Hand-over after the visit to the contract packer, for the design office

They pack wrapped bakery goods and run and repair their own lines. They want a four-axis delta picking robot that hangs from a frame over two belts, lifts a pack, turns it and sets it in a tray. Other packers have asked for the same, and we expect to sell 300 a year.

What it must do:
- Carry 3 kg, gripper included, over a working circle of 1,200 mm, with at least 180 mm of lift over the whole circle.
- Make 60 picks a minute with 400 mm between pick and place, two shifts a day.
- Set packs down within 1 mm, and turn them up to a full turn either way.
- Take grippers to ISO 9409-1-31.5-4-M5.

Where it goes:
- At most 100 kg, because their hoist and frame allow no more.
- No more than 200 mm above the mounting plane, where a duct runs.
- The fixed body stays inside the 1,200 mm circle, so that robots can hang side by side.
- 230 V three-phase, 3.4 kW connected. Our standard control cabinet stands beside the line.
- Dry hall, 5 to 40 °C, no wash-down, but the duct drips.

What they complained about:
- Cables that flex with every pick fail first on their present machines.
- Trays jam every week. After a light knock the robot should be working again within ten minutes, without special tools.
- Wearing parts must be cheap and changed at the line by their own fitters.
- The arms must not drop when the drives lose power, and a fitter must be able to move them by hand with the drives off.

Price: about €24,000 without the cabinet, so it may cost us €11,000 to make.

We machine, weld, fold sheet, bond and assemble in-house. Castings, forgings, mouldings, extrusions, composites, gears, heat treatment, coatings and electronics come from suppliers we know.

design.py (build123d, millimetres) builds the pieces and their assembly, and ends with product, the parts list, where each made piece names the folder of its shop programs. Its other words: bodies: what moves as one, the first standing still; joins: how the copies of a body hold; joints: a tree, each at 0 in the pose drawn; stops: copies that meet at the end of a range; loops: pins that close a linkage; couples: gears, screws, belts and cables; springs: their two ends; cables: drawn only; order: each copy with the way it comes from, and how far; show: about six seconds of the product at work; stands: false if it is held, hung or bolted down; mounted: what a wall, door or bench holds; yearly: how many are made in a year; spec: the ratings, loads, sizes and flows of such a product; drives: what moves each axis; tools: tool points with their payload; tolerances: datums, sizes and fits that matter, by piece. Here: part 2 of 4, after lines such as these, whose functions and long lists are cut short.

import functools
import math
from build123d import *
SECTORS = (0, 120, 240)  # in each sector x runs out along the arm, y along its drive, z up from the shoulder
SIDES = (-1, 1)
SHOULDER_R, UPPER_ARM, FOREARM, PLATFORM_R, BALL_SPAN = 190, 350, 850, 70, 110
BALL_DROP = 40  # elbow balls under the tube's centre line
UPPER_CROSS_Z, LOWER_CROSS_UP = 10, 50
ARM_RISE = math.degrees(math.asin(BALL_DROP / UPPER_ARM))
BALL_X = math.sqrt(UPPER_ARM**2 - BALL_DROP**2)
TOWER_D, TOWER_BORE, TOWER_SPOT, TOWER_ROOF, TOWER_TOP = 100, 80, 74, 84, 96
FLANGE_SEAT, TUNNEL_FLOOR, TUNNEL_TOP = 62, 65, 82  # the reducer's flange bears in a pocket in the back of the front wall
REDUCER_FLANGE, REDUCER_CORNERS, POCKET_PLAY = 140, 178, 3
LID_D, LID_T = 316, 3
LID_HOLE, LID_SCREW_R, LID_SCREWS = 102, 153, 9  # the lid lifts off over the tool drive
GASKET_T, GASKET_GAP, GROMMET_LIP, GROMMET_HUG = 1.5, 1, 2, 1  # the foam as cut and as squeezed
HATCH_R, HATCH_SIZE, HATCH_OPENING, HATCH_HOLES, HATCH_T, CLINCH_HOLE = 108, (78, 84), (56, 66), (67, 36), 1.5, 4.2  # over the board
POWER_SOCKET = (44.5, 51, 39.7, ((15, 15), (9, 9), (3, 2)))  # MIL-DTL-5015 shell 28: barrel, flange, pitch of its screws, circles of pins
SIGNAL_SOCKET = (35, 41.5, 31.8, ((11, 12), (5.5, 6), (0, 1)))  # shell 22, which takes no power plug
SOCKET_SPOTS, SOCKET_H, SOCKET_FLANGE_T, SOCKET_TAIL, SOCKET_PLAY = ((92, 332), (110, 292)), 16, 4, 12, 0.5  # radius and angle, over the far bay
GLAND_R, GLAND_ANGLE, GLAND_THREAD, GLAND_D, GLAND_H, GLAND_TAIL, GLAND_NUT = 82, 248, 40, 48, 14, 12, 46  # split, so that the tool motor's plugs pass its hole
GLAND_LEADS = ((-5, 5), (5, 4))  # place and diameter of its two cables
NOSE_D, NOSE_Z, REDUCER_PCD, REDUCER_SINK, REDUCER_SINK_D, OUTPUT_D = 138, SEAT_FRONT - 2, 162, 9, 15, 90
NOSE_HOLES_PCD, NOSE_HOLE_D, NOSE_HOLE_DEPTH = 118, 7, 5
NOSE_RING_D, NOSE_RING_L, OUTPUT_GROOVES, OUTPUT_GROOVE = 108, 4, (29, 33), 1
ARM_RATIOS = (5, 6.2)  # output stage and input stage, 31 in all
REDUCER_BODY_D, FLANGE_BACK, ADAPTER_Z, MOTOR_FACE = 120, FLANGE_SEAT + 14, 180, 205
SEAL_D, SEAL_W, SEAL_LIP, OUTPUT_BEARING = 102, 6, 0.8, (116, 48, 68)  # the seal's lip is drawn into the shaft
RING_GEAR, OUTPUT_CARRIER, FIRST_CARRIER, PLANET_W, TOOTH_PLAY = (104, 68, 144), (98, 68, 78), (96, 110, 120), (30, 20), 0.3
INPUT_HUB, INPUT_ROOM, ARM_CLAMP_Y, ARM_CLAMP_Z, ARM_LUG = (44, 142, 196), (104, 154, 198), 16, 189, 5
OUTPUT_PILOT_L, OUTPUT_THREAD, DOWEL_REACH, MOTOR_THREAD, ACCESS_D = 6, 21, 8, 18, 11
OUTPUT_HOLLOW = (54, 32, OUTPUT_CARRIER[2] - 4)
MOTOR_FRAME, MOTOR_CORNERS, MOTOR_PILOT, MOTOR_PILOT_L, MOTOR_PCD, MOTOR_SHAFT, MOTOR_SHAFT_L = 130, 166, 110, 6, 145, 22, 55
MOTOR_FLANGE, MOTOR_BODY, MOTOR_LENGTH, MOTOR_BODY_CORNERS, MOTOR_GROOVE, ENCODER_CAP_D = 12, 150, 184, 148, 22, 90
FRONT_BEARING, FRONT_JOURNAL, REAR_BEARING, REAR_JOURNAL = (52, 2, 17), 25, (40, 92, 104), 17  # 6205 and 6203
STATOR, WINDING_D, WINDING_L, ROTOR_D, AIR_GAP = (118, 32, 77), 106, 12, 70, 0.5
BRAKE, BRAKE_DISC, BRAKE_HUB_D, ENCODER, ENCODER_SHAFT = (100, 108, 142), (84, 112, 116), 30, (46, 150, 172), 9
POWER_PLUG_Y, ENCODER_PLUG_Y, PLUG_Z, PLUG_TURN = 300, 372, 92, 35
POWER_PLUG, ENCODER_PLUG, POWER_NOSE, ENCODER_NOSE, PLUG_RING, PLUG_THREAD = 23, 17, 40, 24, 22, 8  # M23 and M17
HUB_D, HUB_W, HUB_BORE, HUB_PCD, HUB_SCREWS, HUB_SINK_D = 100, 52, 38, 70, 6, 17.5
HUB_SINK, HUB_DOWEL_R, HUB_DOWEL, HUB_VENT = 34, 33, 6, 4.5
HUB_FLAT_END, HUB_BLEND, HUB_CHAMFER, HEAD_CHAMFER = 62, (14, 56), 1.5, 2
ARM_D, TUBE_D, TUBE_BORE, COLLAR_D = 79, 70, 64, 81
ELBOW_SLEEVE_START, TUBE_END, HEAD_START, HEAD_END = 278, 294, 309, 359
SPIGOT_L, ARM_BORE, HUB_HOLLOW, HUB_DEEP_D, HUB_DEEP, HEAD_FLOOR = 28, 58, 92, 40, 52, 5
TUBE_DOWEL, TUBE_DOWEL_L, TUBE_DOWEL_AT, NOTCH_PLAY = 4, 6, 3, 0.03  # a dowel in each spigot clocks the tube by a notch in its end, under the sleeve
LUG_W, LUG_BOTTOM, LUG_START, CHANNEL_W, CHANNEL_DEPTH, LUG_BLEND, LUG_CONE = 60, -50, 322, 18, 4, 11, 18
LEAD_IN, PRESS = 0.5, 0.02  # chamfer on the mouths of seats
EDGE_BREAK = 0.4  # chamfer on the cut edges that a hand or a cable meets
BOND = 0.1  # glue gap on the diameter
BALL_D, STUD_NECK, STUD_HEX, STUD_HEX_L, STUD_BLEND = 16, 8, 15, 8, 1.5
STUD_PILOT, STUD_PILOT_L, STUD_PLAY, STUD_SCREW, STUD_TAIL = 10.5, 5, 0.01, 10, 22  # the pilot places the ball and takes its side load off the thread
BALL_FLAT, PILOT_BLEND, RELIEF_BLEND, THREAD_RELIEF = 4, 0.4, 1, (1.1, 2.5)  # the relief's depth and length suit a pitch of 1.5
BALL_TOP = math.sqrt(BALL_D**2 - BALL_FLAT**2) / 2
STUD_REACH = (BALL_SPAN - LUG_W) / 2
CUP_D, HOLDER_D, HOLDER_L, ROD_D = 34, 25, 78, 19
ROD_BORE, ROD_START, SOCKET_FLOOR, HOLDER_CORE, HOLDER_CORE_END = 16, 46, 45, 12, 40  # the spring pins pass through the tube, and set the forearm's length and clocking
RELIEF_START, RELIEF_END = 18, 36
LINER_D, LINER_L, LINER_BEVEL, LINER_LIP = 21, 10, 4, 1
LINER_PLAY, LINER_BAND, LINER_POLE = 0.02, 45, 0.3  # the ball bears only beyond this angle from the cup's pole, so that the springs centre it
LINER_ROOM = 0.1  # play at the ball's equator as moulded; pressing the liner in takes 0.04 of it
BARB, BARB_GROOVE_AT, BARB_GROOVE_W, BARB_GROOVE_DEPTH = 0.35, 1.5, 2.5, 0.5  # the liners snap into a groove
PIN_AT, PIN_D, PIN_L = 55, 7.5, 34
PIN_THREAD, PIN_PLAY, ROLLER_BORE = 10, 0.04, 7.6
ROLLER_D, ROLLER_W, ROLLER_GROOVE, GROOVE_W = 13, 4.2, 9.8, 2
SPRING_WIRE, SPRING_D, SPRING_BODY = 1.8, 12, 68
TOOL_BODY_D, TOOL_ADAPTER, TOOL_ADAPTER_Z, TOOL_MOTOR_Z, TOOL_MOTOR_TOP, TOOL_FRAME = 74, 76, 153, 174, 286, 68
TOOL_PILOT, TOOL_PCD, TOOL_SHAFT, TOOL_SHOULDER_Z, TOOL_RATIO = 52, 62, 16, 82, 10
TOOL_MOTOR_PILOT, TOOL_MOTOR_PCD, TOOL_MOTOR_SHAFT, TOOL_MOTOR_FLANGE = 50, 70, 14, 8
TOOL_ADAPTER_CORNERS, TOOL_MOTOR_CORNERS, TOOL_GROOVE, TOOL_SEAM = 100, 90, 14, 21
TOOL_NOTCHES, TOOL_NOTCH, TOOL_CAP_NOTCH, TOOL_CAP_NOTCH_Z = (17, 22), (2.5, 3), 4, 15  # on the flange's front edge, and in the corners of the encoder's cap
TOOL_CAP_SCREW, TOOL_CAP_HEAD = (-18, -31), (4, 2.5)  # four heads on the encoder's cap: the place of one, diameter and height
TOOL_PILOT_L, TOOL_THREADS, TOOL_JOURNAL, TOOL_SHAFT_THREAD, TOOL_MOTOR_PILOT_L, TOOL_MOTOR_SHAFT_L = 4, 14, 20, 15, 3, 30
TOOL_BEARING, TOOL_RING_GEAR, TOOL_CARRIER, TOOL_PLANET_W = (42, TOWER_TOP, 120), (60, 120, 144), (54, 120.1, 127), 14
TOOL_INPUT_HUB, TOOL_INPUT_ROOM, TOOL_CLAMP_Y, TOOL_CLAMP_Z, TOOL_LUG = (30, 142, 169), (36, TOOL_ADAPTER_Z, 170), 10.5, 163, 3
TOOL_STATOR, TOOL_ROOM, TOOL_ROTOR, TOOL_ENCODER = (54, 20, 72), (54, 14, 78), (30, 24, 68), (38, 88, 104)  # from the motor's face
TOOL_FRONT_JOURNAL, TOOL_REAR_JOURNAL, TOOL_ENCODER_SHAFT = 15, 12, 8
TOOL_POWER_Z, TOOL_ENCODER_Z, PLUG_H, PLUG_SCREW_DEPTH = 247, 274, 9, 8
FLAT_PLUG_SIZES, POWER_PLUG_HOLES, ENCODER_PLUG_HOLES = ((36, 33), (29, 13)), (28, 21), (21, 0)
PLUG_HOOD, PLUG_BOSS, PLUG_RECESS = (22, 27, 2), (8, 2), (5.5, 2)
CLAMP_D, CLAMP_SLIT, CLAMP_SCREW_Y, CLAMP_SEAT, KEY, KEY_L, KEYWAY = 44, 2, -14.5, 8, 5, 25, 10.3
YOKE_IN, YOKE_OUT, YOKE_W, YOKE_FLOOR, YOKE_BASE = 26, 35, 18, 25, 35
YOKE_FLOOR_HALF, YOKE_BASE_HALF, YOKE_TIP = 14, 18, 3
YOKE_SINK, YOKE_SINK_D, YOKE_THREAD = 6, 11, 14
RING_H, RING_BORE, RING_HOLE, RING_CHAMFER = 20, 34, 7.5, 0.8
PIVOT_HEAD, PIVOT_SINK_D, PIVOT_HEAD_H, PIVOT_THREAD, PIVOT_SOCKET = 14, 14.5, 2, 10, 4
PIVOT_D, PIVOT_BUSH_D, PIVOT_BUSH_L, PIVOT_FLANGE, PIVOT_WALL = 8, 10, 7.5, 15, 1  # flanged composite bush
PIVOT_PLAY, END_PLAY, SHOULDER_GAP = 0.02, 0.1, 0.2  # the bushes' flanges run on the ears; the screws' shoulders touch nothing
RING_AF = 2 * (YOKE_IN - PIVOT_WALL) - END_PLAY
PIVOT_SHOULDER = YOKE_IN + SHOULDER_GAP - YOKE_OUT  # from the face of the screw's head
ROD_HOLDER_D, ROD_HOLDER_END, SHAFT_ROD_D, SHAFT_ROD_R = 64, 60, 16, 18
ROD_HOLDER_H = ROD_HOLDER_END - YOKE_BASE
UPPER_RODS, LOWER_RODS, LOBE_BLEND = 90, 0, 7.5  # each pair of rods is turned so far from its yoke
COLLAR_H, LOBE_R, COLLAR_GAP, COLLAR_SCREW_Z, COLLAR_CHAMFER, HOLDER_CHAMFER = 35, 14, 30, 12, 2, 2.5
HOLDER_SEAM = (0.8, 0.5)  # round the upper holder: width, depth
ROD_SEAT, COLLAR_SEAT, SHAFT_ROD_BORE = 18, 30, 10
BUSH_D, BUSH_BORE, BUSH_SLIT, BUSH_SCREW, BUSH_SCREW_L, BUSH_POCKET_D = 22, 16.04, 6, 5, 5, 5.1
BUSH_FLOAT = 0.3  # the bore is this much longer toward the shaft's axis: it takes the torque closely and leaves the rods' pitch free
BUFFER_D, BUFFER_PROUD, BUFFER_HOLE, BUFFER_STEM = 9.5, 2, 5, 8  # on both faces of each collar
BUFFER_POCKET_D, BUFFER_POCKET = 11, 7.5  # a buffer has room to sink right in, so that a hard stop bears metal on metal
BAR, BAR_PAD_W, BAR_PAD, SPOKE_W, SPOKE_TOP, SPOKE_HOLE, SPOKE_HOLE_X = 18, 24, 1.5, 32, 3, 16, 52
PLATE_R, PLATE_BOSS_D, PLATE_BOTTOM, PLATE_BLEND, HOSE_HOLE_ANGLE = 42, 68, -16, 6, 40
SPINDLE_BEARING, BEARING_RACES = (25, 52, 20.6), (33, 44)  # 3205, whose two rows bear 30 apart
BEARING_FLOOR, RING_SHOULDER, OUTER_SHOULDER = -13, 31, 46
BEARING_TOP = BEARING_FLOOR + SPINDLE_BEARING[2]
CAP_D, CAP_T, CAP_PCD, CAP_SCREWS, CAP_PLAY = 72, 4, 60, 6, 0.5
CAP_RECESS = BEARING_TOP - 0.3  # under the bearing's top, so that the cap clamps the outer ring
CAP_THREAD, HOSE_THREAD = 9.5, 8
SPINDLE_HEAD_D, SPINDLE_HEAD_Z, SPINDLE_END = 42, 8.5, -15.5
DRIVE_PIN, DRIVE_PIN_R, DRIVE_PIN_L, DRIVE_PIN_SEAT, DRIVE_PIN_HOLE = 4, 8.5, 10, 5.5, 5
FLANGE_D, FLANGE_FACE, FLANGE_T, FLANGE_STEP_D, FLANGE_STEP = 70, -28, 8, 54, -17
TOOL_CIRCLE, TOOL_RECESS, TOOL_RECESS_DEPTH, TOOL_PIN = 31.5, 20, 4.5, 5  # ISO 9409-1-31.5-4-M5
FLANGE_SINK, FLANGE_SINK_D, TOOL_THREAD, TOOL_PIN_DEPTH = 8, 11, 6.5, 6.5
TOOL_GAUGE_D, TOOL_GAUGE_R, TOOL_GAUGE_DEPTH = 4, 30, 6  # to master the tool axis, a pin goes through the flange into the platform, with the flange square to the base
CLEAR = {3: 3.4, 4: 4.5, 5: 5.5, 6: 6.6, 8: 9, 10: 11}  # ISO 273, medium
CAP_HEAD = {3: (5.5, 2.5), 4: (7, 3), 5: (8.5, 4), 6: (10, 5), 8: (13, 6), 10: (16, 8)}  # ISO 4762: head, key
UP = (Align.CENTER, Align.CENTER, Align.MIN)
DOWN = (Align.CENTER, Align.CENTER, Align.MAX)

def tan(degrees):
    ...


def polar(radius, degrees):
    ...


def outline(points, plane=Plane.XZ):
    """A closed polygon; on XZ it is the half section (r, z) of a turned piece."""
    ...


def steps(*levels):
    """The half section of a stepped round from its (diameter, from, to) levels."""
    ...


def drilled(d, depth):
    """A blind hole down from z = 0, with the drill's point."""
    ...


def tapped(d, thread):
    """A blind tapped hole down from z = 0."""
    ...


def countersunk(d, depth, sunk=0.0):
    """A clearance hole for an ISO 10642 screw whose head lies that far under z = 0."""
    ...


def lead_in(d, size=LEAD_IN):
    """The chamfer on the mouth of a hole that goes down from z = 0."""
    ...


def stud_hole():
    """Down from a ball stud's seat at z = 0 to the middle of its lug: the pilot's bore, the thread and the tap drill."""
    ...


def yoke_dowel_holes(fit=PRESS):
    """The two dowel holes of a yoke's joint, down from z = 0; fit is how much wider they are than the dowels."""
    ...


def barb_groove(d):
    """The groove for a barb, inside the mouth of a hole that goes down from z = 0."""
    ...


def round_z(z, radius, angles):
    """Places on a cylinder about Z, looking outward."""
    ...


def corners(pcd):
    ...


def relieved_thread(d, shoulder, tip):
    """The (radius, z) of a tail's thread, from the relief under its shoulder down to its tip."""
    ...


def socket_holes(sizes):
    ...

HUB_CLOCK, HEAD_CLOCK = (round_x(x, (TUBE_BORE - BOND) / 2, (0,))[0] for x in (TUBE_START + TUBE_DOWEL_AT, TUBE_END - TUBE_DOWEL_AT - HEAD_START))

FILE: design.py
def head_plan():
    """The elbow head seen from its end: the arm's circle on a lug for the two studs."""
    with BuildSketch(Plane.YZ) as plan:
        Circle(ARM_D / 2)
        Rectangle(LUG_W, -LUG_BOTTOM, align=(Align.CENTER, Align.MAX))
        with Locations((0, LUG_BOTTOM)):
            Trapezoid(CHANNEL_W + 2 * CHANNEL_DEPTH / tan(30), CHANNEL_DEPTH, 30, align=(Align.CENTER, Align.MIN), mode=Mode.SUBTRACT)
        fillet([v for v in plan.vertices() if LUG_BOTTOM + 1 < v.Y < -1], LUG_BLEND)
        fillet([v for v in plan.vertices() if v.Y < LUG_BOTTOM + 1], 3)
    return plan.sketch


HEAD_SEATS = [Pos(BALL_X - HEAD_START, s * LUG_W / 2, -BALL_DROP) * Rot(-s * 90, 0, 0) for s in SIDES]


def head_turned():
    """The head's (x, radius) from the spigot's end to the cone on the back of the lug."""
    band, spigot, seat = HEAD_START - TUBE_END, (TUBE_BORE - BOND) / 2, (TUBE_D - BOND / 2) / 2
    return [(-band - SPIGOT_L, spigot - 1), (1 - band - SPIGOT_L, spigot), (-band, spigot), (-band, seat - LEAD_IN), (LEAD_IN - band, seat), (0, seat), (0, ARM_D / 2), (LUG_START - HEAD_START, ARM_D / 2),
            (LUG_START - HEAD_START + LUG_CONE, ARM_D / 2 + LUG_CONE)]


def make_elbow_head():
    length, lug, turned = HEAD_END - HEAD_START, LUG_START - HEAD_START, head_turned()
    with BuildPart() as head:
        extrude(Pos(lug, 0, 0) * head_plan(), length - lug)
        chamfer(head.edges().group_by(Axis.X)[-1], HEAD_CHAMFER)
        with BuildSketch(Plane.YZ):
            Circle(ARM_D / 2)
        extrude(amount=lug)
        revolve(outline([(turned[0][0], 0), *turned[:-3], (0, 0)], Plane.XY), Axis.X)
        revolve(outline([*turned[-2:], (lug, turned[-1][1])], Plane.XY), Axis.X, mode=Mode.SUBTRACT)
        with BuildSketch(Plane.YZ.offset(length - HEAD_FLOOR)):
            Circle(ARM_BORE / 2)
        extrude(amount=-2 * length, mode=Mode.SUBTRACT)
        with Locations(*HEAD_SEATS):
            add(stud_hole(), mode=Mode.SUBTRACT)
        with Locations(HEAD_CLOCK):
            Hole((TUBE_DOWEL - PRESS) / 2, TUBE_DOWEL_L)
    return head.part


# ================================================================ ball joints and forearm
def stud_shank():
    """The stud's (radius, z) from its neck to the end of its tail; the ball's centre is the origin."""
    seat, pilot, pilot_end, tip = -STUD_REACH, (STUD_PILOT - STUD_PLAY) / 2, -STUD_REACH - STUD_PILOT_L, -STUD_REACH - STUD_TAIL
    return [(STUD_NECK / 2, -10), (STUD_HEX / 2 - 0.5, seat + STUD_HEX_L + 1.5), (STUD_HEX / 2 + 1.2, seat + STUD_HEX_L), (STUD_HEX / 2 + 1.2, seat),
            (pilot, seat), (pilot, pilot_end + 0.3), (pilot - 0.3, pilot_end), *relieved_thread(STUD_SCREW, pilot_end, tip), (0, tip)]


def stud_section():
    throat = (STUD_NECK / 2, -math.sqrt(BALL_D**2 - STUD_NECK**2) / 2)
    with BuildSketch(Plane.XZ) as section:
        with BuildLine():
            ThreePointArc((BALL_FLAT / 2, BALL_TOP), (BALL_D / 2, 0), throat)
            Polyline(throat, *stud_shank(), (0, BALL_TOP), (BALL_FLAT / 2, BALL_TOP))
        make_face()
        fillet(section.vertices().sort_by_distance((*throat, 0))[0], STUD_BLEND)
        fillet(section.vertices().sort_by_distance((*stud_shank()[4], 0))[0], PILOT_BLEND)
        fillet([section.vertices().sort_by_distance((*corner, 0))[0] for corner in stud_shank()[7:9]], RELIEF_BLEND)
    return section.sketch


def make_ball_stud():
    with BuildPart() as stud:
        revolve(stud_section(), Axis.Z)
        with BuildSketch(Plane.XY.offset(-STUD_REACH)):
            Circle(STUD_HEX)
            RegularPolygon(STUD_HEX / 2, 6, major_radius=False, mode=Mode.SUBTRACT)
        extrude(amount=STUD_HEX_L + 2, mode=Mode.SUBTRACT)
    return stud.part


HOLDER_WAIST = (HOLDER_D / 2, math.sqrt(CUP_D**2 - HOLDER_D**2) / 2)


def make_cup_holder():
    """Along z from the ball's centre; the cup opens toward -y."""
    waist = HOLDER_WAIST
    socket = (ROD_D + BOND) / 2
    with BuildPart() as holder:
        with BuildSketch(Plane.XZ):
            with BuildLine():
                ThreePointArc((0, -CUP_D / 2), (CUP_D / 2, 0), waist)
                Polyline(waist, (HOLDER_D / 2, HOLDER_L - 0.5), (HOLDER_D / 2 - 0.5, HOLDER_L), (socket + 0.5, HOLDER_L), (socket, HOLDER_L - 0.5), (socket, SOCKET_FLOOR),
                         (HOLDER_CORE / 2, SOCKET_FLOOR), (HOLDER_CORE / 2, HOLDER_CORE_END), (0, HOLDER_CORE_END - HOLDER_CORE / 2 * tan(31)), (0, -CUP_D / 2))
            make_face()
        revolve(axis=Axis.Z)
        with BuildSketch(Plane.YZ):  # relief, so that the rod can swing past the stud
            Polygon((0, -CUP_D), (0, RELIEF_START), (-HOLDER_D, 2 * RELIEF_END - RELIEF_START), (-HOLDER_D, -CUP_D), align=None)
        extrude(amount=CUP_D, both=True, mode=Mode.SUBTRACT)
        with Locations(Plane.XZ):
            CounterBoreHole(2.5, LINER_D / 2, LINER_L, CUP_D)  # M5, to push the liner out
            add(lead_in(LINER_D), mode=Mode.SUBTRACT)
            add(barb_groove(LINER_D), mode=Mode.SUBTRACT)
        with Locations(Plane.YZ.shift_origin((0, 0, PIN_AT))):
            Hole(PIN_D / 2, HOLDER_D)
    return holder.part


def make_forearm_tube():
    with BuildPart() as rod:
        add(tube(ROD_D, ROD_BORE, FOREARM - 2 * ROD_START))
        with Locations(*[Plane.YZ.shift_origin((0, 0, z - ROD_START)) for z in (PIN_AT, FOREARM - PIN_AT)]):
            Hole(PIN_D / 2, ROD_D)
    return rod.part


LINER_SEAT, LINER_MOUTH = BALL_D / 2 + LINER_PLAY, BALL_D / 2 + LINER_ROOM
LINER_OUT = LINER_D / 2 + 0.04
LINER_LEDGE, LINER_BARB_L, LINER_BARB_ARC = BARB_GROOVE_AT + 0.2, 1.5, 12  # three short barbs, which the push-out screw shears off a worn liner


def liner_hollow():
    """The room for the ball: a lead-in on the lip, a seat that closes in from the equator to the band that bears, and the relief at the pole."""
    band, pole = polar(LINER_SEAT, 90 - LINER_BAND), LINER_SEAT + LINER_POLE
    with BuildPart() as hollow:
        with BuildSketch(Plane.XZ):
            with BuildLine():
                ThreePointArc((LINER_MOUTH, 0), polar((LINER_SEAT + LINER_MOUTH) / 2, (90 - LINER_BAND) / 2), band)
                Polyline(band, (BALL_FLAT, pole), (0, pole), (0, -LINER_LIP), (LINER_MOUTH + 0.3, -LINER_LIP), (LINER_MOUTH, 0.3 - LINER_LIP), (LINER_MOUTH, 0))
            make_face()
        revolve(axis=Axis.Z)
    return hollow.part


def make_cup_liner():
    """Along z from the ball's centre; its lip reaches past the ball's equator. The mould parts at the barbs' ledge."""
    with BuildPart() as barb:
        revolve(outline([(LINER_OUT - 1, LINER_LEDGE), (LINER_OUT + BARB, LINER_LEDGE), (LINER_OUT, LINER_LEDGE + LINER_BARB_L), (LINER_OUT - 1, LINER_LEDGE + LINER_BARB_L)]), Axis.Z, LINER_BARB_ARC)
    with BuildPart() as liner:
        revolve(outline([(0, -LINER_LIP), (0, LINER_L), (LINER_OUT - LINER_BEVEL, LINER_L), (LINER_OUT, LINER_L - LINER_BEVEL), (LINER_OUT, -LINER_LIP)]), Axis.Z)
        add(liner_hollow(), mode=Mode.SUBTRACT)
        with PolarLocations(0, 3, 30):
            add(barb.part)
    return liner.part


def make_spring_pin():
    with BuildPart() as pin:
        Cylinder((PIN_D - PIN_PLAY) / 2, PIN_L)
        chamfer(pin.edges().filter_by(GeomType.CIRCLE), 0.3)
        with Locations(Pos(0, 0, PIN_L / 2), Rot(180, 0, 0) * Pos(0, 0, PIN_L / 2)):
            add(tapped(5, PIN_THREAD), mode=Mode.SUBTRACT)
    return pin.part


def make_spring_roller():
    with BuildPart() as roller:
        revolve(steps((ROLLER_D, -ROLLER_W / 2, -GROOVE_W / 2), (ROLLER_GROOVE, -GROOVE_W / 2, GROOVE_W / 2), (ROLLER_D, GROOVE_W / 2, ROLLER_W / 2)), Axis.Z)
        Hole(ROLLER_BORE / 2)
    return roller.part


def make_forearm_spring():
    """Along y between two rollers whose axes lie along x; the coils are drawn as a tube."""
    eye = (ROLLER_GROOVE + SPRING_WIRE) / 2 + 0.01
    with BuildPart() as spring:
        with BuildLine(Plane.YZ) as hook:
            leg = Line((SPRING_BODY / 2 - 2, SPRING_D / 2 - SPRING_WIRE / 3), (BALL_SPAN / 2, eye))
            JernArc(leg @ 1, leg % 1, eye, -200)
        with BuildSketch(Plane(hook.line @ 0, z_dir=hook.line % 0)):
            Circle(SPRING_WIRE / 2)
        sweep(path=hook.line)
        mirror(about=Plane.XZ)
        with BuildSketch(Plane.XZ):
            Circle(SPRING_D / 2)
            Circle(SPRING_D / 2 - SPRING_WIRE, mode=Mode.SUBTRACT)
        extrude(amount=SPRING_BODY / 2, both=True)
    return spring.part


# ================================================================ tool shaft
def yoke_profile():
    half = [(YOKE_FLOOR_HALF, YOKE_FLOOR), (YOKE_IN, YOKE_FLOOR - YOKE_IN + YOKE_FLOOR_HALF), (YOKE_IN, LEAD_IN - YOKE_W / 2), (YOKE_IN + LEAD_IN, -YOKE_W / 2), (YOKE_OUT, -YOKE_W / 2),
            (YOKE_OUT, YOKE_BASE - YOKE_OUT + YOKE_BASE_HALF), (YOKE_BASE_HALF, YOKE_BASE)]
    with BuildSketch(Plane.XZ) as profile:
        Polygon(*half, *[(-x, z) for x, z in reversed(half)], align=None)
        fillet([v for v in profile.vertices() if v.Y > 0 and abs(v.X) in (YOKE_FLOOR_HALF, YOKE_IN)], 6)
    return profile.sketch


def make_yoke():
    """About the cross's centre: ears along x, base toward +z."""
    with BuildPart() as yoke:
        extrude(yoke_profile(), YOKE_W / 2, both=True)
        with BuildSketch(Plane.YZ):  # bevels on the ears' tips
            with Locations(*[(s * YOKE_W / 2, -YOKE_W / 2) for s in SIDES]):
                RegularPolygon(YOKE_TIP, 4)
        extrude(amount=YOKE_OUT, both=True, mode=Mode.SUBTRACT)
        with Locations(*round_z(0, YOKE_OUT, (0, 180))):
            CounterBoreHole(PIVOT_THREAD / 2, PIVOT_SINK_D / 2, PIVOT_HEAD_H, YOKE_OUT - YOKE_IN + 1)
        with Locations(Pos(0, 0, YOKE_FLOOR) * Rot(180, 0, 0)):
            CounterBoreHole(CLEAR[6] / 2, YOKE_SINK_D / 2, YOKE_SINK, YOKE_BASE - YOKE_FLOOR)
        with Locations((0, 0, YOKE_BASE)):
            add(yoke_dowel_holes(-PRESS), mode=Mode.SUBTRACT)
    return yoke.part


def ring_plan():
    with BuildSketch() as plan:
        RegularPolygon(RING_AF / 2, 8, major_radius=False, rotation=22.5)
    return plan.sketch


def make_cross_ring():
    with BuildPart() as ring:
        extrude(ring_plan(), RING_H / 2, both=True)
        Hole(RING_BORE / 2)
        chamfer([e for e in ring.edges().filter_by(GeomType.LINE) if abs(e.center().Z) > 1], RING_CHAMFER)
        with Locations(*round_z(0, 0, (0, 90))):
            Hole(PIVOT_BUSH_D / 2)  # H7; the bush is sold oversize
        with Locations(*round_z(0, RING_AF / 2, (0, 90, 180, 270))):
            add(lead_in(PIVOT_BUSH_D, PIVOT_WALL), mode=Mode.SUBTRACT)
        with Locations(*round_z(0, 0, (45, 135))):
            Hole(RING_HOLE / 2)
    return ring.part


def pivot_section():
    """A pivot screw's (radius, z) from its tip to its head, whose face is z = 0."""
    shoulder, head = PIVOT_SHOULDER, -PIVOT_HEAD_H
    tip, journal, core = YOKE_IN - YOKE_OUT - PIVOT_BUSH_L - 0.5, (PIVOT_D - PIVOT_PLAY) / 2, PIVOT_THREAD / 2 - 0.7
    return [(journal - 0.5, tip), (journal, tip + 0.5), (journal, shoulder), (PIVOT_THREAD / 2 - 0.4, shoulder), (PIVOT_THREAD / 2, shoulder + 0.4), (PIVOT_THREAD / 2, head - 2),
            (core, head - 2), (core, head), (PIVOT_HEAD / 2, head), (PIVOT_HEAD / 2, 0)]


def make_pivot_screw():
    with BuildPart() as pivot:
        revolve(outline([(0, pivot_section()[0][1]), *pivot_section(), (0, 0)]), Axis.Z)
        add(drilled(PIVOT_SOCKET, PIVOT_SOCKET + 1), mode=Mode.SUBTRACT)
        with BuildSketch():
            RegularPolygon(PIVOT_SOCKET / 2, 6, major_radius=False)
        extrude(amount=0.5 - PIVOT_SOCKET, mode=Mode.SUBTRACT)
    return pivot.part


def rod_holder(rod_angle, seam=False):
    """A disc on a yoke's base, with the sockets for two rods; z = 0 is the face that they leave."""
    with BuildPart() as holder:
        Cylinder(ROD_HOLDER_D / 2, ROD_HOLDER_H, align=DOWN)
        chamfer(holder.edges().filter_by(GeomType.CIRCLE), HOLDER_CHAMFER)
        if seam:
            with Locations((0, 0, -(ROD_HOLDER_H + HOLDER_SEAM[0]) / 2)):
                add(tube(ROD_HOLDER_D + 2, ROD_HOLDER_D - 2 * HOLDER_SEAM[1], HOLDER_SEAM[0]), mode=Mode.SUBTRACT)
        with PolarLocations(SHAFT_ROD_R, 2, rod_angle):
            Hole((SHAFT_ROD_D + BOND) / 2, ROD_SEAT)
            add(lead_in(SHAFT_ROD_D + BOND), mode=Mode.SUBTRACT)
        with Locations(Pos(0, 0, -ROD_HOLDER_H) * Rot(180, 0, 0)):
            add(tapped(6, YOKE_THREAD), mode=Mode.SUBTRACT)
            add(yoke_dowel_holes(), mode=Mode.SUBTRACT)
    return holder.part


def make_upper_rod_holder():
    return rod_holder(UPPER_RODS, seam=True)


def make_lower_rod_holder():
    return rod_holder(LOWER_RODS)


def collar_plan():
    with BuildSketch() as plan:
        with PolarLocations(SHAFT_ROD_R, 4):
            Circle(LOBE_R)
        Circle(SHAFT_ROD_R)
        fillet([v for v in plan.vertices() if abs(abs(v.X) - abs(v.Y)) < 0.01], LOBE_BLEND)
    return plan.sketch


COLLAR_FACES = (Pos(), Pos(0, 0, -COLLAR_H) * Rot(180, 0, 0))


def make_slide_collar():
    """Its own rods enter along x from z = 0; the other two slide through its bushes along y."""
    with BuildPart() as collar:
        extrude(collar_plan(), -COLLAR_H)
        chamfer([*collar.edges().group_by(Axis.Z)[0], *collar.edges().group_by(Axis.Z)[-1]], COLLAR_CHAMFER)
        with PolarLocations(SHAFT_ROD_R, 2):
            Hole((SHAFT_ROD_D + BOND) / 2, COLLAR_SEAT)
            add(lead_in(SHAFT_ROD_D + BOND), mode=Mode.SUBTRACT)
        with PolarLocations(SHAFT_ROD_R, 2, 90):
            Hole(BUSH_D / 2)
            with Locations(*COLLAR_FACES):
                add(lead_in(BUSH_D), mode=Mode.SUBTRACT)
        with Locations(*COLLAR_FACES):
            CounterBoreHole(BUFFER_HOLE / 2, BUFFER_POCKET_D / 2, BUFFER_POCKET)
        with Locations(*round_z(-COLLAR_SCREW_Z, SHAFT_ROD_R + LOBE_R, (0, 180))):
            Hole(2, LOBE_R)
        with Locations(*BUSH_SCREWS):
            Hole(BUSH_SCREW / 2, LOBE_R)
    return collar.part


BUSH_SCREWS = round_z(-COLLAR_H / 2, SHAFT_ROD_R + LOBE_R, (90, 270))
BUSH_POCKET = LOBE_R - BUSH_SCREW_L  # its floor, from the rod's axis


def bush_section():
    """A slide bush's (radius, z) in its collar: outside and bore, each from the top down."""
    return [[(r + way * LEAD_IN, 0), (r, -LEAD_IN), (r, LEAD_IN - COLLAR_H), (r + way * LEAD_IN, -COLLAR_H)] for r, way in ((BUSH_D / 2, -1), (BUSH_BORE / 2, 1))]


def make_slide_bush():
    """A set screw stands in its pocket. With that backed out, it is pushed out of the collar along the rod, and springs off by its slit."""
    outside, bore = bush_section()
    with BuildPart() as bush:
        revolve(outline([*outside, *reversed(bore)]), Axis.Z)
        with BuildSketch():
            SlotCenterToCenter(BUSH_FLOAT, BUSH_BORE)
        extrude(amount=-COLLAR_H, mode=Mode.SUBTRACT)
        Box(BUSH_D, BUSH_SLIT, COLLAR_H, align=(Align.MAX, Align.CENTER, Align.MAX), mode=Mode.SUBTRACT)
        with Locations(*round_z(-COLLAR_H / 2, BUSH_POCKET, (0,))):
            Cylinder(BUSH_POCKET_D / 2, BUSH_SCREW_L, align=UP, mode=Mode.SUBTRACT)
    return bush.part


CLAMP_L = TOOL_SHOULDER_Z - UPPER_CROSS_Z - YOKE_BASE
CLAMP_SCREW_Z, CLAMP_SINK_D = -12, 10


def make_clamp_hub():
    """On the tool reducer's shaft, down from its shoulder."""
    with BuildPart() as hub:
        Cylinder(CLAMP_D / 2, CLAMP_L, align=DOWN)
        Hole(TOOL_SHAFT / 2)
        chamfer(hub.edges().group_by(Axis.Z)[-1], 0.5)
        Box(KEY, KEYWAY, CLAMP_L, align=(Align.CENTER, Align.MIN, Align.MAX), mode=Mode.SUBTRACT)
        Box(CLAMP_SLIT, CLAMP_D, CLAMP_L, align=(Align.CENTER, Align.MAX, Align.MAX), mode=Mode.SUBTRACT)
        with Locations(Pos(0, 0, -CLAMP_L) * Rot(180, 0, 0)):
            add(yoke_dowel_holes(), mode=Mode.SUBTRACT)
        with Locations(Plane.YZ.shift_origin((0, CLAMP_SCREW_Y, CLAMP_SCREW_Z))):
            Cylinder(2.5, CLAMP_D, align=DOWN, mode=Mode.SUBTRACT)
            Cylinder(2.75, CLAMP_D, align=UP, mode=Mode.SUBTRACT)
            with Locations((0, 0, CLAMP_SEAT)):
                Cylinder(CLAMP_SINK_D / 2, CLAMP_D, align=UP, mode=Mode.SUBTRACT)
    return hub.part


# ================================================================ platform
def platform_plan():
    with BuildSketch() as plan:
        Circle(PLATE_R)
        with PolarLocations(0, 3):
            Rectangle(PLATFORM_R, SPOKE_W, align=(Align.MIN, Align.CENTER))
            with Locations((PLATFORM_R, 0)):
                Rectangle(BAR, LUG_W)
            with Locations((PLATFORM_R + BAR / 2, 0)):
                Trapezoid(BAR_PAD_W + 4 * BAR_PAD / tan(30), 2 * BAR_PAD, 30, rotation=-90)
        fillet([v for v in plan.vertices() if PLATE_R - 0.1 < Vector(v).length < PLATFORM_R - 4 and (abs(v.Y) > 1 or v.X < 0)], PLATE_BLEND)
        fillet([v for v in plan.vertices() if PLATFORM_R + BAR / 2 < Vector(v).length < PLATFORM_R + BAR / 2 + BAR_PAD], PLATE_BLEND)
    return plan.sketch


PLATFORM_SEATS = [Rot(0, 0, a) * Pos(PLATFORM_R, s * LUG_W / 2, 0) * Rot(-s * 90, 0, 0) for a in SECTORS for s in SIDES]
CAP_SCREW_PLACES = PolarLocations(CAP_PCD / 2, CAP_SCREWS).local_locations
HOSE_HOLES = [*round_z(0, PLATFORM_R + BAR / 2 + BAR_PAD, SECTORS), *round_z(0, PLATE_R, [a + HOSE_HOLE_ANGLE for a in SECTORS])]
PLATFORM_GAUGE, FLANGE_GAUGE = Pos(TOOL_GAUGE_R, 0, PLATE_BOTTOM) * Rot(180, 0, 0), Pos(0, TOOL_GAUGE_R, FLANGE_FACE) * Rot(180, 0, 0)


def make_platform():
    with BuildPart() as platform:
        extrude(platform_plan(), BAR / 2, both=True)
        Cylinder(PLATE_BOSS_D / 2, -PLATE_BOTTOM, align=DOWN)
        with BuildSketch(Plane.XY.offset(SPOKE_TOP)):  # the spokes are lower than ring and bars
            with PolarLocations(0, 3):
                Rectangle(PLATFORM_R - BAR / 2, LUG_W, align=(Align.MIN, Align.CENTER))
            Circle(PLATE_R, mode=Mode.SUBTRACT)
        extrude(amount=BAR, mode=Mode.SUBTRACT)
        with PolarLocations(SPOKE_HOLE_X, 3):
            Hole(SPOKE_HOLE / 2)
        with Locations((0, 0, CAP_RECESS)):
            Cylinder((CAP_D + CAP_PLAY) / 2, BAR, align=UP, mode=Mode.SUBTRACT)
            CounterBoreHole(OUTER_SHOULDER / 2, SPINDLE_BEARING[1] / 2, CAP_RECESS - BEARING_FLOOR)
        boss, _, underside, *_, top = platform.faces().filter_by(Plane.XY).group_by(Axis.Z)
        chamfer([*boss.edges(), *underside[0].outer_wire().edges(), *top.edges()], EDGE_BREAK)
        with Locations((0, 0, CAP_RECESS)):
            add(lead_in(SPINDLE_BEARING[1]), mode=Mode.SUBTRACT)
            with Locations(*CAP_SCREW_PLACES):
                add(tapped(4, CAP_THREAD), mode=Mode.SUBTRACT)
        with Locations(*PLATFORM_SEATS):
            add(stud_hole(), mode=Mode.SUBTRACT)
        with Locations(*HOSE_HOLES):
            add(tapped(4, HOSE_THREAD), mode=Mode.SUBTRACT)  # for hose clips
        with Locations(PLATFORM_GAUGE):
            add(drilled(TOOL_GAUGE_D, TOOL_GAUGE_DEPTH), mode=Mode.SUBTRACT)
    return platform.part


def make_bearing_cap():
    with BuildPart() as cap:
        Cylinder(CAP_D / 2, CAP_T, align=UP)
        chamfer(cap.edges().group_by(Axis.Z)[-1], 0.5)
        Hole(OUTER_SHOULDER / 2)
        with Locations((0, 0, CAP_T)):
            with Locations(*CAP_SCREW_PLACES):
                add(countersunk(4, CAP_T), mode=Mode.SUBTRACT)
    return cap.part


def tube(outside, bore, length):
    with BuildPart() as ring:
        Cylinder(outside / 2, length, align=UP)
        Hole(bore / 2)
    return ring.part


SPINDLE_TOP = LOWER_CROSS_UP - YOKE_BASE


def spindle_section():
    seat = SPINDLE_BEARING[0] / 2
    return [(seat - 0.5, SPINDLE_END), (seat, SPINDLE_END + 0.5), (seat, BEARING_TOP), (RING_SHOULDER / 2, BEARING_TOP), (RING_SHOULDER / 2, SPINDLE_HEAD_Z), (SPINDLE_HEAD_D / 2, SPINDLE_HEAD_Z),
            (SPINDLE_HEAD_D / 2, SPINDLE_TOP - LEAD_IN), (SPINDLE_HEAD_D / 2 - LEAD_IN, SPINDLE_TOP)]


def make_spindle():
    with BuildPart() as spindle:
        revolve(outline([(3, SPINDLE_END), *spindle_section(), (3, SPINDLE_TOP)]), Axis.Z)  # tapped M6 for the screws of yoke and flange
        with Locations((0, 0, SPINDLE_TOP)):
            add(yoke_dowel_holes(), mode=Mode.SUBTRACT)
        with Locations(Pos(0, 0, SPINDLE_END) * Rot(180, 0, 0)):
            with PolarLocations(DRIVE_PIN_R, 2):
                add(drilled(DRIVE_PIN - PRESS, DRIVE_PIN_SEAT + 1), mode=Mode.SUBTRACT)
    return spindle.part


FLANGE_RECESS = SPINDLE_END - 0.5

def flange_section():
    return [(TOOL_RECESS / 2, FLANGE_FACE + TOOL_RECESS_DEPTH), (TOOL_RECESS / 2, FLANGE_FACE + LEAD_IN), (TOOL_RECESS / 2 + LEAD_IN, FLANGE_FACE), (FLANGE_D / 2 - 1, FLANGE_FACE), (FLANGE_D / 2, FLANGE_FACE + 1), (FLANGE_D / 2, FLANGE_FACE + FLANGE_T - 1),
            (FLANGE_D / 2 - 1, FLANGE_FACE + FLANGE_T), (FLANGE_STEP_D / 2, FLANGE_FACE + FLANGE_T), (FLANGE_STEP_D / 2, FLANGE_STEP), (RING_SHOULDER / 2 + 1.5, FLANGE_STEP),
            (RING_SHOULDER / 2 + 1.5, BEARING_FLOOR - 1.5), (RING_SHOULDER / 2, BEARING_FLOOR), (SPINDLE_BEARING[0] / 2 + 0.32, BEARING_FLOOR), (SPINDLE_BEARING[0] / 2 + 0.02, BEARING_FLOOR - 0.3),
            (SPINDLE_BEARING[0] / 2 + 0.02, FLANGE_RECESS)]


def make_tool_flange():
    """ISO 9409-1-31.5-4-M5."""
    with BuildPart() as flange:
        revolve(outline([(0, FLANGE_FACE + TOOL_RECESS_DEPTH), *flange_section(), (0, FLANGE_RECESS)]), Axis.Z)
        with Locations(Pos(0, 0, FLANGE_FACE) * Rot(180, 0, 0)):
            CounterBoreHole(CLEAR[6] / 2, FLANGE_SINK_D / 2, FLANGE_SINK)
            with Locations(*corners(TOOL_CIRCLE)):
                add(tapped(5, TOOL_THREAD), mode=Mode.SUBTRACT)
            with Locations((0, TOOL_CIRCLE / 2)):
                add(drilled(TOOL_PIN, TOOL_PIN_DEPTH), mode=Mode.SUBTRACT)
        with Locations((0, 0, FLANGE_RECESS)):
            with PolarLocations(DRIVE_PIN_R, 2):
                add(drilled(DRIVE_PIN + PRESS, DRIVE_PIN_HOLE), mode=Mode.SUBTRACT)
        with Locations(FLANGE_GAUGE):
            Hole(TOOL_GAUGE_D / 2)
    return flange.part


# ================================================================ bought drives: z is the sector's y, +y is up
def frame_section(z, frame, across_corners):
    """A motor's square frame with its corners turned off."""
    with BuildSketch(Plane.XY.offset(z)) as section:
        Rectangle(frame, frame)
        Circle(across_corners / 2, mode=Mode.INTERSECT)
    return section.sketch


def planets(ratio, ring_d, z):
    """Three planets of a stage at their pitch circles, less the play of the teeth, which aren't drawn."""
    sun_d = ring_d / (ratio - 1)
    with BuildSketch(Plane.XY.offset(z)) as wheels:
        with PolarLocations((ring_d + sun_d) / 4, 3, 90):
            Circle((ring_d - sun_d) / 4 - TOOTH_PLAY)
    return wheels.sketch


def sun(ratio, ring_d, start, end):
    return ring_d / (ratio - 1) - 2 * TOOTH_PLAY, start + 0.1, end


def hollow_round(level, bore):
    """A bearing, stator or encoder in its place."""
    d, start, end = level
    with BuildPart() as ring:
        revolve(outline([(bore / 2, start), (d / 2, start), (d / 2, end), (bore / 2, end)]), Axis.Z)
    return ring.part


ARM_CLAMP = Pos(ARM_LUG, ARM_CLAMP_Y, ARM_CLAMP_Z) * Rot(0, 90, 0)  # seats of the clamping hubs' screws
TOOL_CLAMP = Rot(0, 0, 90) * Pos(TOOL_LUG, TOOL_CLAMP_Y, TOOL_CLAMP_Z) * Rot(0, 90, 0)


def clamp_cuts(seat, d, lug):
    """The slit of a clamping hub, and the hole of the screw across it."""
    with BuildPart() as cuts:
        with Locations(seat):
            Cylinder(d / 2, 4 * d, align=DOWN)
            Cylinder(0.55 * d, lug, align=DOWN)
            Cylinder(CAP_HEAD[d][0] / 2 + 0.3, 4 * d, align=UP)
            with Locations((0, 0, -lug)):
                Box(4 * d, 4 * d, 1.2)
    return cuts.part


def make_arm_reducer_housing():
    ring = NOSE_Z - NOSE_RING_L
    with BuildPart() as housing:
        revolve(steps((NOSE_D - 0.04, NOSE_Z, FLANGE_SEAT), (REDUCER_BODY_D, FLANGE_SEAT, RING_GEAR[2])), Axis.Z)
        chamfer(housing.edges().group_by(Axis.Z)[0], 1)
        revolve(steps((NOSE_RING_D, ring, NOSE_Z)), Axis.Z)
        extrude(frame_section(FLANGE_SEAT, REDUCER_FLANGE, REDUCER_CORNERS), FLANGE_BACK - FLANGE_SEAT)
        revolve(steps((SEAL_D, ring, OUTPUT_BEARING[1]), OUTPUT_BEARING, RING_GEAR), Axis.Z, mode=Mode.SUBTRACT)
        with Locations(*[(x, y, FLANGE_BACK) for x, y in corners(REDUCER_PCD)]):
            Hole(4, FLANGE_BACK - FLANGE_SEAT)
        with Locations(*[(x, y, NOSE_Z) for x, y in corners(NOSE_HOLES_PCD)]):
            Hole(NOSE_HOLE_D / 2, NOSE_HOLE_DEPTH)
    return housing.part


def make_arm_reducer_adapter():
    with BuildPart() as adapter:
        revolve(steps((REDUCER_BODY_D, RING_GEAR[2], ADAPTER_Z)), Axis.Z)
        extrude(frame_section(ADAPTER_Z, MOTOR_FRAME, MOTOR_CORNERS), MOTOR_FACE - ADAPTER_Z)
        revolve(steps((INPUT_HUB[0] + 0.1, RING_GEAR[2], INPUT_ROOM[1]), INPUT_ROOM, (MOTOR_PILOT + 0.04, INPUT_ROOM[2], MOTOR_FACE)), Axis.Z, mode=Mode.SUBTRACT)
        with Locations(*[(x, y, MOTOR_FACE) for x, y in corners(MOTOR_PCD)]):
            Hole(4, MOTOR_THREAD)
        with Locations(ARM_CLAMP):  # way to the clamping hub's screw
            Cylinder(ACCESS_D / 2, MOTOR_FRAME, align=UP, mode=Mode.SUBTRACT)
    return adapter.part


def make_arm_reducer_seal():
    return hollow_round((SEAL_D, NOSE_Z + 1, NOSE_Z + 1 + SEAL_W), OUTPUT_D - 2 * SEAL_LIP)


def make_arm_reducer_bearing():
    return hollow_round(OUTPUT_BEARING, OUTPUT_D + 0.02)


def make_arm_reducer_output():
    with BuildPart() as output:
        revolve(steps((HUB_BORE - 0.03, HUB_W / 2 - OUTPUT_PILOT_L, HUB_W / 2), (OUTPUT_D, HUB_W / 2, OUTPUT_CARRIER[1]), OUTPUT_CARRIER), Axis.Z)
        chamfer(output.edges().group_by(Axis.Z)[0], 0.8)
        with Locations(*[(0, 0, z) for z in OUTPUT_GROOVES]):
            add(tube(OUTPUT_D + 2, OUTPUT_D - 2 * OUTPUT_GROOVE, OUTPUT_GROOVE), mode=Mode.SUBTRACT)
        revolve(steps(OUTPUT_HOLLOW, (RING_GEAR[0] / (ARM_RATIOS[0] - 1), OUTPUT_HOLLOW[2], OUTPUT_CARRIER[2])), Axis.Z, mode=Mode.SUBTRACT)
        extrude(planets(ARM_RATIOS[0], RING_GEAR[0], OUTPUT_CARRIER[2]), PLANET_W[0])
        with Locations((0, 0, HUB_W / 2)):
            with PolarLocations(HUB_PCD / 2, HUB_SCREWS, 30 - ARM_RISE):
                Hole(5, OUTPUT_THREAD)
            with Locations(polar(HUB_DOWEL_R, 180 - ARM_RISE)):
                Hole(HUB_DOWEL / 2 + 0.015, DOWEL_REACH)
    return output.part


def make_arm_reducer_first_stage():
    with BuildPart() as stage:
        revolve(steps(sun(ARM_RATIOS[0], RING_GEAR[0], OUTPUT_CARRIER[2], FIRST_CARRIER[1]), FIRST_CARRIER), Axis.Z)
        extrude(planets(ARM_RATIOS[1], RING_GEAR[0], FIRST_CARRIER[2]), PLANET_W[1])
    return stage.part


def make_arm_reducer_input():
    with BuildPart() as hub:
        revolve(steps(sun(ARM_RATIOS[1], RING_GEAR[0], FIRST_CARRIER[2], INPUT_HUB[1]), INPUT_HUB), Axis.Z)
        with Locations((0, 0, MOTOR_FACE)):
            Hole(MOTOR_SHAFT / 2, MOTOR_SHAFT_L + 1)
        add(clamp_cuts(ARM_CLAMP, 5, ARM_LUG), mode=Mode.SUBTRACT)
    return hub.part


MOTOR_SOCKETS = ((POWER_PLUG, POWER_PLUG_Y - MOTOR_FACE, MOTOR_FRAME / 2), (ENCODER_PLUG, ENCODER_PLUG_Y - MOTOR_FACE, ENCODER_CAP_D / 2 - 3))  # thread, place, foot
SOCKET_TOP = PLUG_Z - PLUG_RING + PLUG_THREAD


def make_arm_motor_housing():
    with BuildPart() as housing:
        extrude(frame_section(0, MOTOR_FRAME, MOTOR_CORNERS), MOTOR_FLANGE)
        with BuildSketch(Plane.XY.offset(MOTOR_FLANGE)):
            Rectangle(MOTOR_FRAME, MOTOR_FRAME)
            Circle(MOTOR_BODY_CORNERS / 2, mode=Mode.INTERSECT)
            with Locations(*corners(MOTOR_PCD + 4)):
                Circle(MOTOR_GROOVE / 2, mode=Mode.SUBTRACT)
        extrude(amount=MOTOR_BODY - MOTOR_FLANGE)
        revolve(steps((MOTOR_PILOT, -MOTOR_PILOT_L, 0), (ENCODER_CAP_D, 0, MOTOR_LENGTH)), Axis.Z)
        for d, z, foot in MOTOR_SOCKETS:
            with BuildSketch(Plane.XZ.offset(-foot)):
                with Locations((0, z)):
                    Circle(d / 2)
            extrude(amount=foot - SOCKET_TOP)
        revolve(steps((FRONT_JOURNAL + 0.2, -MOTOR_PILOT_L, FRONT_BEARING[1]), FRONT_BEARING, (STATOR[0], FRONT_BEARING[2], REAR_BEARING[1]), REAR_BEARING, (BRAKE[0] + 8, REAR_BEARING[2], BRAKE[2]),
                      (REAR_JOURNAL + 0.2, BRAKE[2], MOTOR_BODY), (ENCODER_CAP_D - 8, MOTOR_BODY, MOTOR_LENGTH - 3)), Axis.Z, mode=Mode.SUBTRACT)
        with Locations(*corners(MOTOR_PCD)):
            Hole(CLEAR[8] / 2, MOTOR_FLANGE)
    return housing.part


def make_arm_motor_stator():
    with BuildPart() as stator:
        revolve(steps((WINDING_D, STATOR[1] - WINDING_L, STATOR[1]), STATOR, (WINDING_D, STATOR[2], STATOR[2] + WINDING_L)), Axis.Z)
        Hole(ROTOR_D / 2 + AIR_GAP)
    return stator.part


def make_arm_motor_rotor():
    front, rear = FRONT_JOURNAL - 0.02, REAR_JOURNAL - 0.02
    with BuildPart() as rotor:
        revolve(steps((MOTOR_SHAFT, -MOTOR_SHAFT_L, -MOTOR_PILOT_L), (front, -MOTOR_PILOT_L, FRONT_BEARING[2]), (FRONT_JOURNAL + 7, FRONT_BEARING[2], STATOR[1]), (ROTOR_D, *STATOR[1:]),
                      (REAR_JOURNAL + 7, STATOR[2], REAR_BEARING[1]), (rear, REAR_BEARING[1], BRAKE[1]), (BRAKE_HUB_D, BRAKE[1], BRAKE_DISC[1]), BRAKE_DISC, (rear, BRAKE_DISC[2], ENCODER[1]),
                      (ENCODER_SHAFT, ENCODER[1], ENCODER[2] - 2)), Axis.Z)
    return rotor.part


def make_arm_motor_brake():
    d, start, end = BRAKE_DISC[0] + 4, BRAKE_DISC[1] - 0.1, BRAKE_DISC[2] + 0.1
    with BuildPart() as brake:
        revolve(steps(BRAKE), Axis.Z)
        revolve(steps((BRAKE_HUB_D + 4, BRAKE[1], start), (d, start, end), (REAR_JOURNAL + 7, end, BRAKE[2])), Axis.Z, mode=Mode.SUBTRACT)
    return brake.part


def make_arm_motor_encoder():
    return hollow_round(ENCODER, ENCODER_SHAFT + 0.04)


def make_arm_motor_front_bearing():
    return hollow_round(FRONT_BEARING, FRONT_JOURNAL)


def make_arm_motor_rear_bearing():
    return hollow_round(REAR_BEARING, REAR_JOURNAL)


def angled_plug(d, nose):
    """An angled motor plug: its coupling ring points down -y, its cable leaves along -z."""
    with BuildPart() as plug:
        with BuildSketch(Plane.XZ.offset(PLUG_RING)):
            Circle(d / 2 + 2.5)
        extrude(amount=-PLUG_RING - d / 2 - 1)
        revolve(steps((d - 6, -nose, 10 - nose), (d - 1, 10 - nose, 0)), Axis.Z)
        with BuildSketch(Plane.XZ.offset(PLUG_RING)):
            Circle(d / 2)
        extrude(amount=-PLUG_THREAD, mode=Mode.SUBTRACT)
    return plug.part


def make_power_plug():
    return angled_plug(POWER_PLUG, POWER_NOSE)


def make_encoder_plug():
    return angled_plug(ENCODER_PLUG, ENCODER_NOSE)


def make_tool_reducer_housing():
    nose = TOWER_TOP - TOOL_PILOT_L
    with BuildPart() as housing:
        revolve(steps((TOOL_PILOT - 0.03, nose, TOWER_TOP), (TOOL_BODY_D, TOWER_TOP, TOOL_ADAPTER_Z)), Axis.Z)
        chamfer(housing.edges().group_by(Axis.Z)[0], 0.6)
        extrude(frame_section(TOOL_ADAPTER_Z, TOOL_ADAPTER, TOOL_ADAPTER_CORNERS), TOOL_MOTOR_Z - TOOL_ADAPTER_Z)
        revolve(steps((TOOL_JOURNAL + 0.1, nose, TOWER_TOP), TOOL_BEARING, TOOL_RING_GEAR, (TOOL_INPUT_HUB[0] + 0.1, TOOL_RING_GEAR[2], TOOL_ADAPTER_Z), TOOL_INPUT_ROOM,
                      (TOOL_MOTOR_PILOT + 0.04, TOOL_INPUT_ROOM[2], TOOL_MOTOR_Z)), Axis.Z, mode=Mode.SUBTRACT)
        with Locations(*[(x, y, TOWER_TOP) for x, y in corners(TOOL_PCD)], *[(x, y, TOOL_MOTOR_Z) for x, y in corners(TOOL_MOTOR_PCD)]):
            Hole(2.5, TOOL_THREADS)
        with Locations(TOOL_CLAMP):
            Cylinder(ACCESS_D / 2, TOOL_ADAPTER, align=UP, mode=Mode.SUBTRACT)
    return housing.part


def make_tool_reducer_bearing():  # two rows
    return hollow_round(TOOL_BEARING, TOOL_JOURNAL + 0.02)


def make_access_plug():
    with BuildPart() as plug:
        revolve(steps((ACCESS_D + 0.04, -5, 0), (ACCESS_D + 3, 0, 1.2)), Axis.Z)
    return plug.part


KEY_PLACE = Pos(0, TOOL_SHAFT / 2 - 3, TOOL_SHOULDER_Z - 4 - KEY_L / 2)
TOOL_SHAFT_END = UPPER_CROSS_Z + YOKE_BASE + 1


def make_key():  # DIN 6885 A 5 x 5 x 25
    with BuildPart() as key:
        with BuildSketch(Plane.XZ):
            SlotOverall(KEY_L, KEY, rotation=90)
        extrude(amount=-KEY)
    return key.part


def make_tool_reducer_output():
    with BuildPart() as output:
        revolve(steps((TOOL_SHAFT, TOOL_SHAFT_END, TOOL_SHOULDER_Z), (TOOL_JOURNAL, TOOL_SHOULDER_Z, TOOL_CARRIER[1]), TOOL_CARRIER), Axis.Z)
        chamfer(output.edges().group_by(Axis.Z)[0], 0.5)
        extrude(planets(TOOL_RATIO, TOOL_RING_GEAR[0], TOOL_CARRIER[2]), TOOL_PLANET_W)
        with Locations(KEY_PLACE):
            add(make_key(), mode=Mode.SUBTRACT)
        with Locations((0, 0, TOOL_SHAFT_END)):
            Hole(3, TOOL_SHAFT_THREAD)
    return output.part


def make_tool_reducer_input():
    with BuildPart() as hub:
        revolve(steps(sun(TOOL_RATIO, TOOL_RING_GEAR[0], TOOL_CARRIER[2], TOOL_INPUT_HUB[1]), TOOL_INPUT_HUB), Axis.Z)
        with Locations((0, 0, TOOL_MOTOR_Z)):
            Hole(TOOL_MOTOR_SHAFT / 2, TOOL_MOTOR_SHAFT_L + 1)
        add(clamp_cuts(TOOL_CLAMP, 4, TOOL_LUG), mode=Mode.SUBTRACT)
    return hub.part


TOOL_MOTOR_L = TOOL_MOTOR_TOP - TOOL_MOTOR_Z
FLAT_PLUGS = [Pos(0, -TOOL_FRAME / 2, z - TOOL_MOTOR_Z) * Rot(90, 0, 0) for z in (TOOL_POWER_Z, TOOL_ENCODER_Z)]
FLAT_PLUG_HOLES = (GridLocations(*POWER_PLUG_HOLES, 2, 2).local_locations, GridLocations(*ENCODER_PLUG_HOLES, 2, 1).local_locations)


def plug_screws():
    return [plug * hole for plug, holes in zip(FLAT_PLUGS, FLAT_PLUG_HOLES) for hole in holes]


def make_tool_motor_housing():
    with BuildPart() as housing:
        extrude(frame_section(0, TOOL_FRAME, TOOL_MOTOR_CORNERS), TOOL_MOTOR_L)
        revolve(steps((TOOL_MOTOR_PILOT, -TOOL_MOTOR_PILOT_L, 0)), Axis.Z)
        with BuildSketch(Plane.XY.offset(TOOL_MOTOR_FLANGE)):  # corner grooves for the screws
            with PolarLocations(TOOL_MOTOR_PCD / 2 - 5, 4, 45):
                RectangleRounded(TOOL_FRAME / 2, TOOL_GROOVE, TOOL_GROOVE / 2 - 0.1, align=(Align.MIN, Align.CENTER))
        extrude(amount=TOOL_MOTOR_L, mode=Mode.SUBTRACT)
        with BuildSketch(Plane.XY.offset(TOOL_MOTOR_L - TOOL_SEAM)):  # seam of the encoder's cap
            Circle(TOOL_FRAME)
            Rectangle(TOOL_FRAME - 1, TOOL_FRAME - 1, mode=Mode.SUBTRACT)
        extrude(amount=0.6, mode=Mode.SUBTRACT)
        with Locations(*[(s * TOOL_FRAME / 2, t * TOOL_FRAME / 2, TOOL_MOTOR_L - TOOL_CAP_NOTCH_Z) for s in SIDES for t in SIDES]):
            Box(2 * TOOL_GROOVE, 2 * TOOL_GROOVE, TOOL_CAP_NOTCH, mode=Mode.SUBTRACT)
        with Locations(*[Rot(0, 0, a) * Pos(*TOOL_CAP_SCREW, TOOL_MOTOR_L) for a in (0, 90, 180, 270)]):
            Cylinder(TOOL_CAP_HEAD[0] / 2, TOOL_CAP_HEAD[1], align=UP)
        with Locations(*[(x, -TOOL_FRAME / 2, 0) for x in TOOL_NOTCHES]):
            Box(TOOL_NOTCH[0], 2 * TOOL_NOTCH[0], TOOL_NOTCH[1], align=UP, mode=Mode.SUBTRACT)
        revolve(steps((TOOL_FRONT_JOURNAL + 0.1, -TOOL_MOTOR_PILOT_L, TOOL_ROOM[1]), TOOL_ROOM, (TOOL_REAR_JOURNAL + 0.1, TOOL_ROOM[2], TOOL_ENCODER[1]), (TOOL_ENCODER[0] + 12, TOOL_ENCODER[1], TOOL_ENCODER[2] + 3)),
                Axis.Z, mode=Mode.SUBTRACT)
        with Locations(*corners(TOOL_MOTOR_PCD)):
            Hole(CLEAR[5] / 2, TOOL_MOTOR_FLANGE)
        with Locations(*plug_screws()):
            Hole(1.25, PLUG_SCREW_DEPTH)
    return housing.part


def make_tool_motor_stator():
    return hollow_round(TOOL_STATOR, TOOL_ROTOR[0] + 2 * AIR_GAP)


def make_tool_motor_rotor():
    front, rear = TOOL_ROOM[1] + 0.1, TOOL_ROOM[2] - 0.1
    with BuildPart() as rotor:
        revolve(steps((TOOL_MOTOR_SHAFT, -TOOL_MOTOR_SHAFT_L, -TOOL_MOTOR_PILOT_L), (TOOL_FRONT_JOURNAL, -TOOL_MOTOR_PILOT_L, front), (TOOL_FRONT_JOURNAL + 5, front, TOOL_ROTOR[1]), TOOL_ROTOR,
                      (TOOL_REAR_JOURNAL + 4, TOOL_ROTOR[2], rear), (TOOL_REAR_JOURNAL, rear, TOOL_ENCODER[1]), (TOOL_ENCODER_SHAFT, TOOL_ENCODER[1], TOOL_ENCODER[2] - 2)), Axis.Z)
    return rotor.part


def make_tool_motor_encoder():
    return hollow_round(TOOL_ENCODER, TOOL_ENCODER_SHAFT + 0.04)


def flat_plug(width, height, holes):
    """A low motor plug that is screwed to the motor's side; it stands on z = 0."""
    with BuildPart() as plug:
        with BuildSketch():
            RectangleRounded(width, height, 3)
        extrude(amount=PLUG_H)
        chamfer(plug.edges().group_by(Axis.Z)[-1], 1)
        with Locations(*holes):
            Hole(1.4)
    return plug.part


def make_tool_power_plug():
    with BuildPart() as plug:
        add(flat_plug(*FLAT_PLUG_SIZES[0], FLAT_PLUG_HOLES[0]))
        with Locations((0, 0, PLUG_H)):
            Box(*PLUG_HOOD, align=UP)
        chamfer(plug.edges().group_by(Axis.Z)[-1], 1)
        with Locations(Pos(0, -FLAT_PLUG_SIZES[0][1] / 2, PLUG_BOSS[0] / 2) * Rot(90, 0, 0)):
            Cylinder(PLUG_BOSS[0] / 2 - 0.5, PLUG_BOSS[1], align=UP)
    return plug.part


def make_tool_encoder_plug():
    with BuildPart() as plug:
        add(flat_plug(*FLAT_PLUG_SIZES[1], FLAT_PLUG_HOLES[1]))
        with Locations((0, 0, PLUG_H)):
            Hole(PLUG_RECESS[0] / 2, PLUG_RECESS[1])
    return plug.part


# ================================================================ other bought parts
def panel_socket(sizes):
    """A square-flange socket that is screwed under its panel, which lies on z = 0."""
    barrel, flange, _, pins = sizes
    with BuildPart() as socket:
        revolve(steps((barrel - 4, -SOCKET_TAIL, 0), (barrel, 0, SOCKET_H)), Axis.Z)
        with BuildSketch():
            RectangleRounded(flange, flange, 4)
            with Locations(*socket_holes(sizes)):
                Circle(1.5, mode=Mode.SUBTRACT)
        extrude(amount=-SOCKET_FLANGE_T)
        with BuildSketch(Plane.XY.offset(2)):
            Circle(barrel / 2 - 3)
            with Locations((barrel / 2 - 3, 0)):  # key
                Rectangle(4, 3, mode=Mode.SUBTRACT)
            for radius, count in pins:
                with PolarLocations(radius, count, 180 / count):
                    Circle(0.8, mode=Mode.SUBTRACT)
        extrude(amount=SOCKET_H, mode=Mode.SUBTRACT)
    return socket.part


def make_power_socket():
    return panel_socket(POWER_SOCKET)


def make_signal_socket():
    return panel_socket(SIGNAL_SOCKET)


def make_cable_gland():  # its two halves and its insert are drawn as one
    with BuildPart() as gland:
        revolve(steps((GLAND_THREAD, -GLAND_TAIL, 0), (GLAND_D, 0, GLAND_H)), Axis.Z)
        chamfer(gland.edges().group_by(Axis.Z)[-1], 2)
        with Locations((0, 0, -GLAND_TAIL)):
            Cylinder(GLAND_THREAD / 2 - 4, GLAND_TAIL, align=UP, mode=Mode.SUBTRACT)
        for y, d in GLAND_LEADS:
            with Locations((0, y)):
                Hole(d / 2)
    return gland.part


def make_clinch_nut():
    with BuildPart() as nut:
        revolve(steps((CLINCH_HOLE, -0.9, 0), (6.3, 0, 1.5)), Axis.Z)
        Hole(1.5)
    return nut.part


def panel_nut(thread, flats, height):
    with BuildPart() as nut:
        with BuildSketch():
            RegularPolygon(flats / 2, 6, major_radius=False)
            Circle(thread / 2, mode=Mode.SUBTRACT)
        extrude(amount=height)
    return nut.part


def make_grommet():  # seals the lid to the tool reducer
    with BuildPart() as grommet:
        revolve(steps((LID_HOLE + 2 * GROMMET_LIP, -GROMMET_LIP, 0), (LID_HOLE, 0, LID_T), (LID_HOLE + 4 * GROMMET_LIP, LID_T, LID_T + GROMMET_LIP)), Axis.Z)
        Hole((TOOL_BODY_D - GROMMET_HUG) / 2)
    return grommet.part
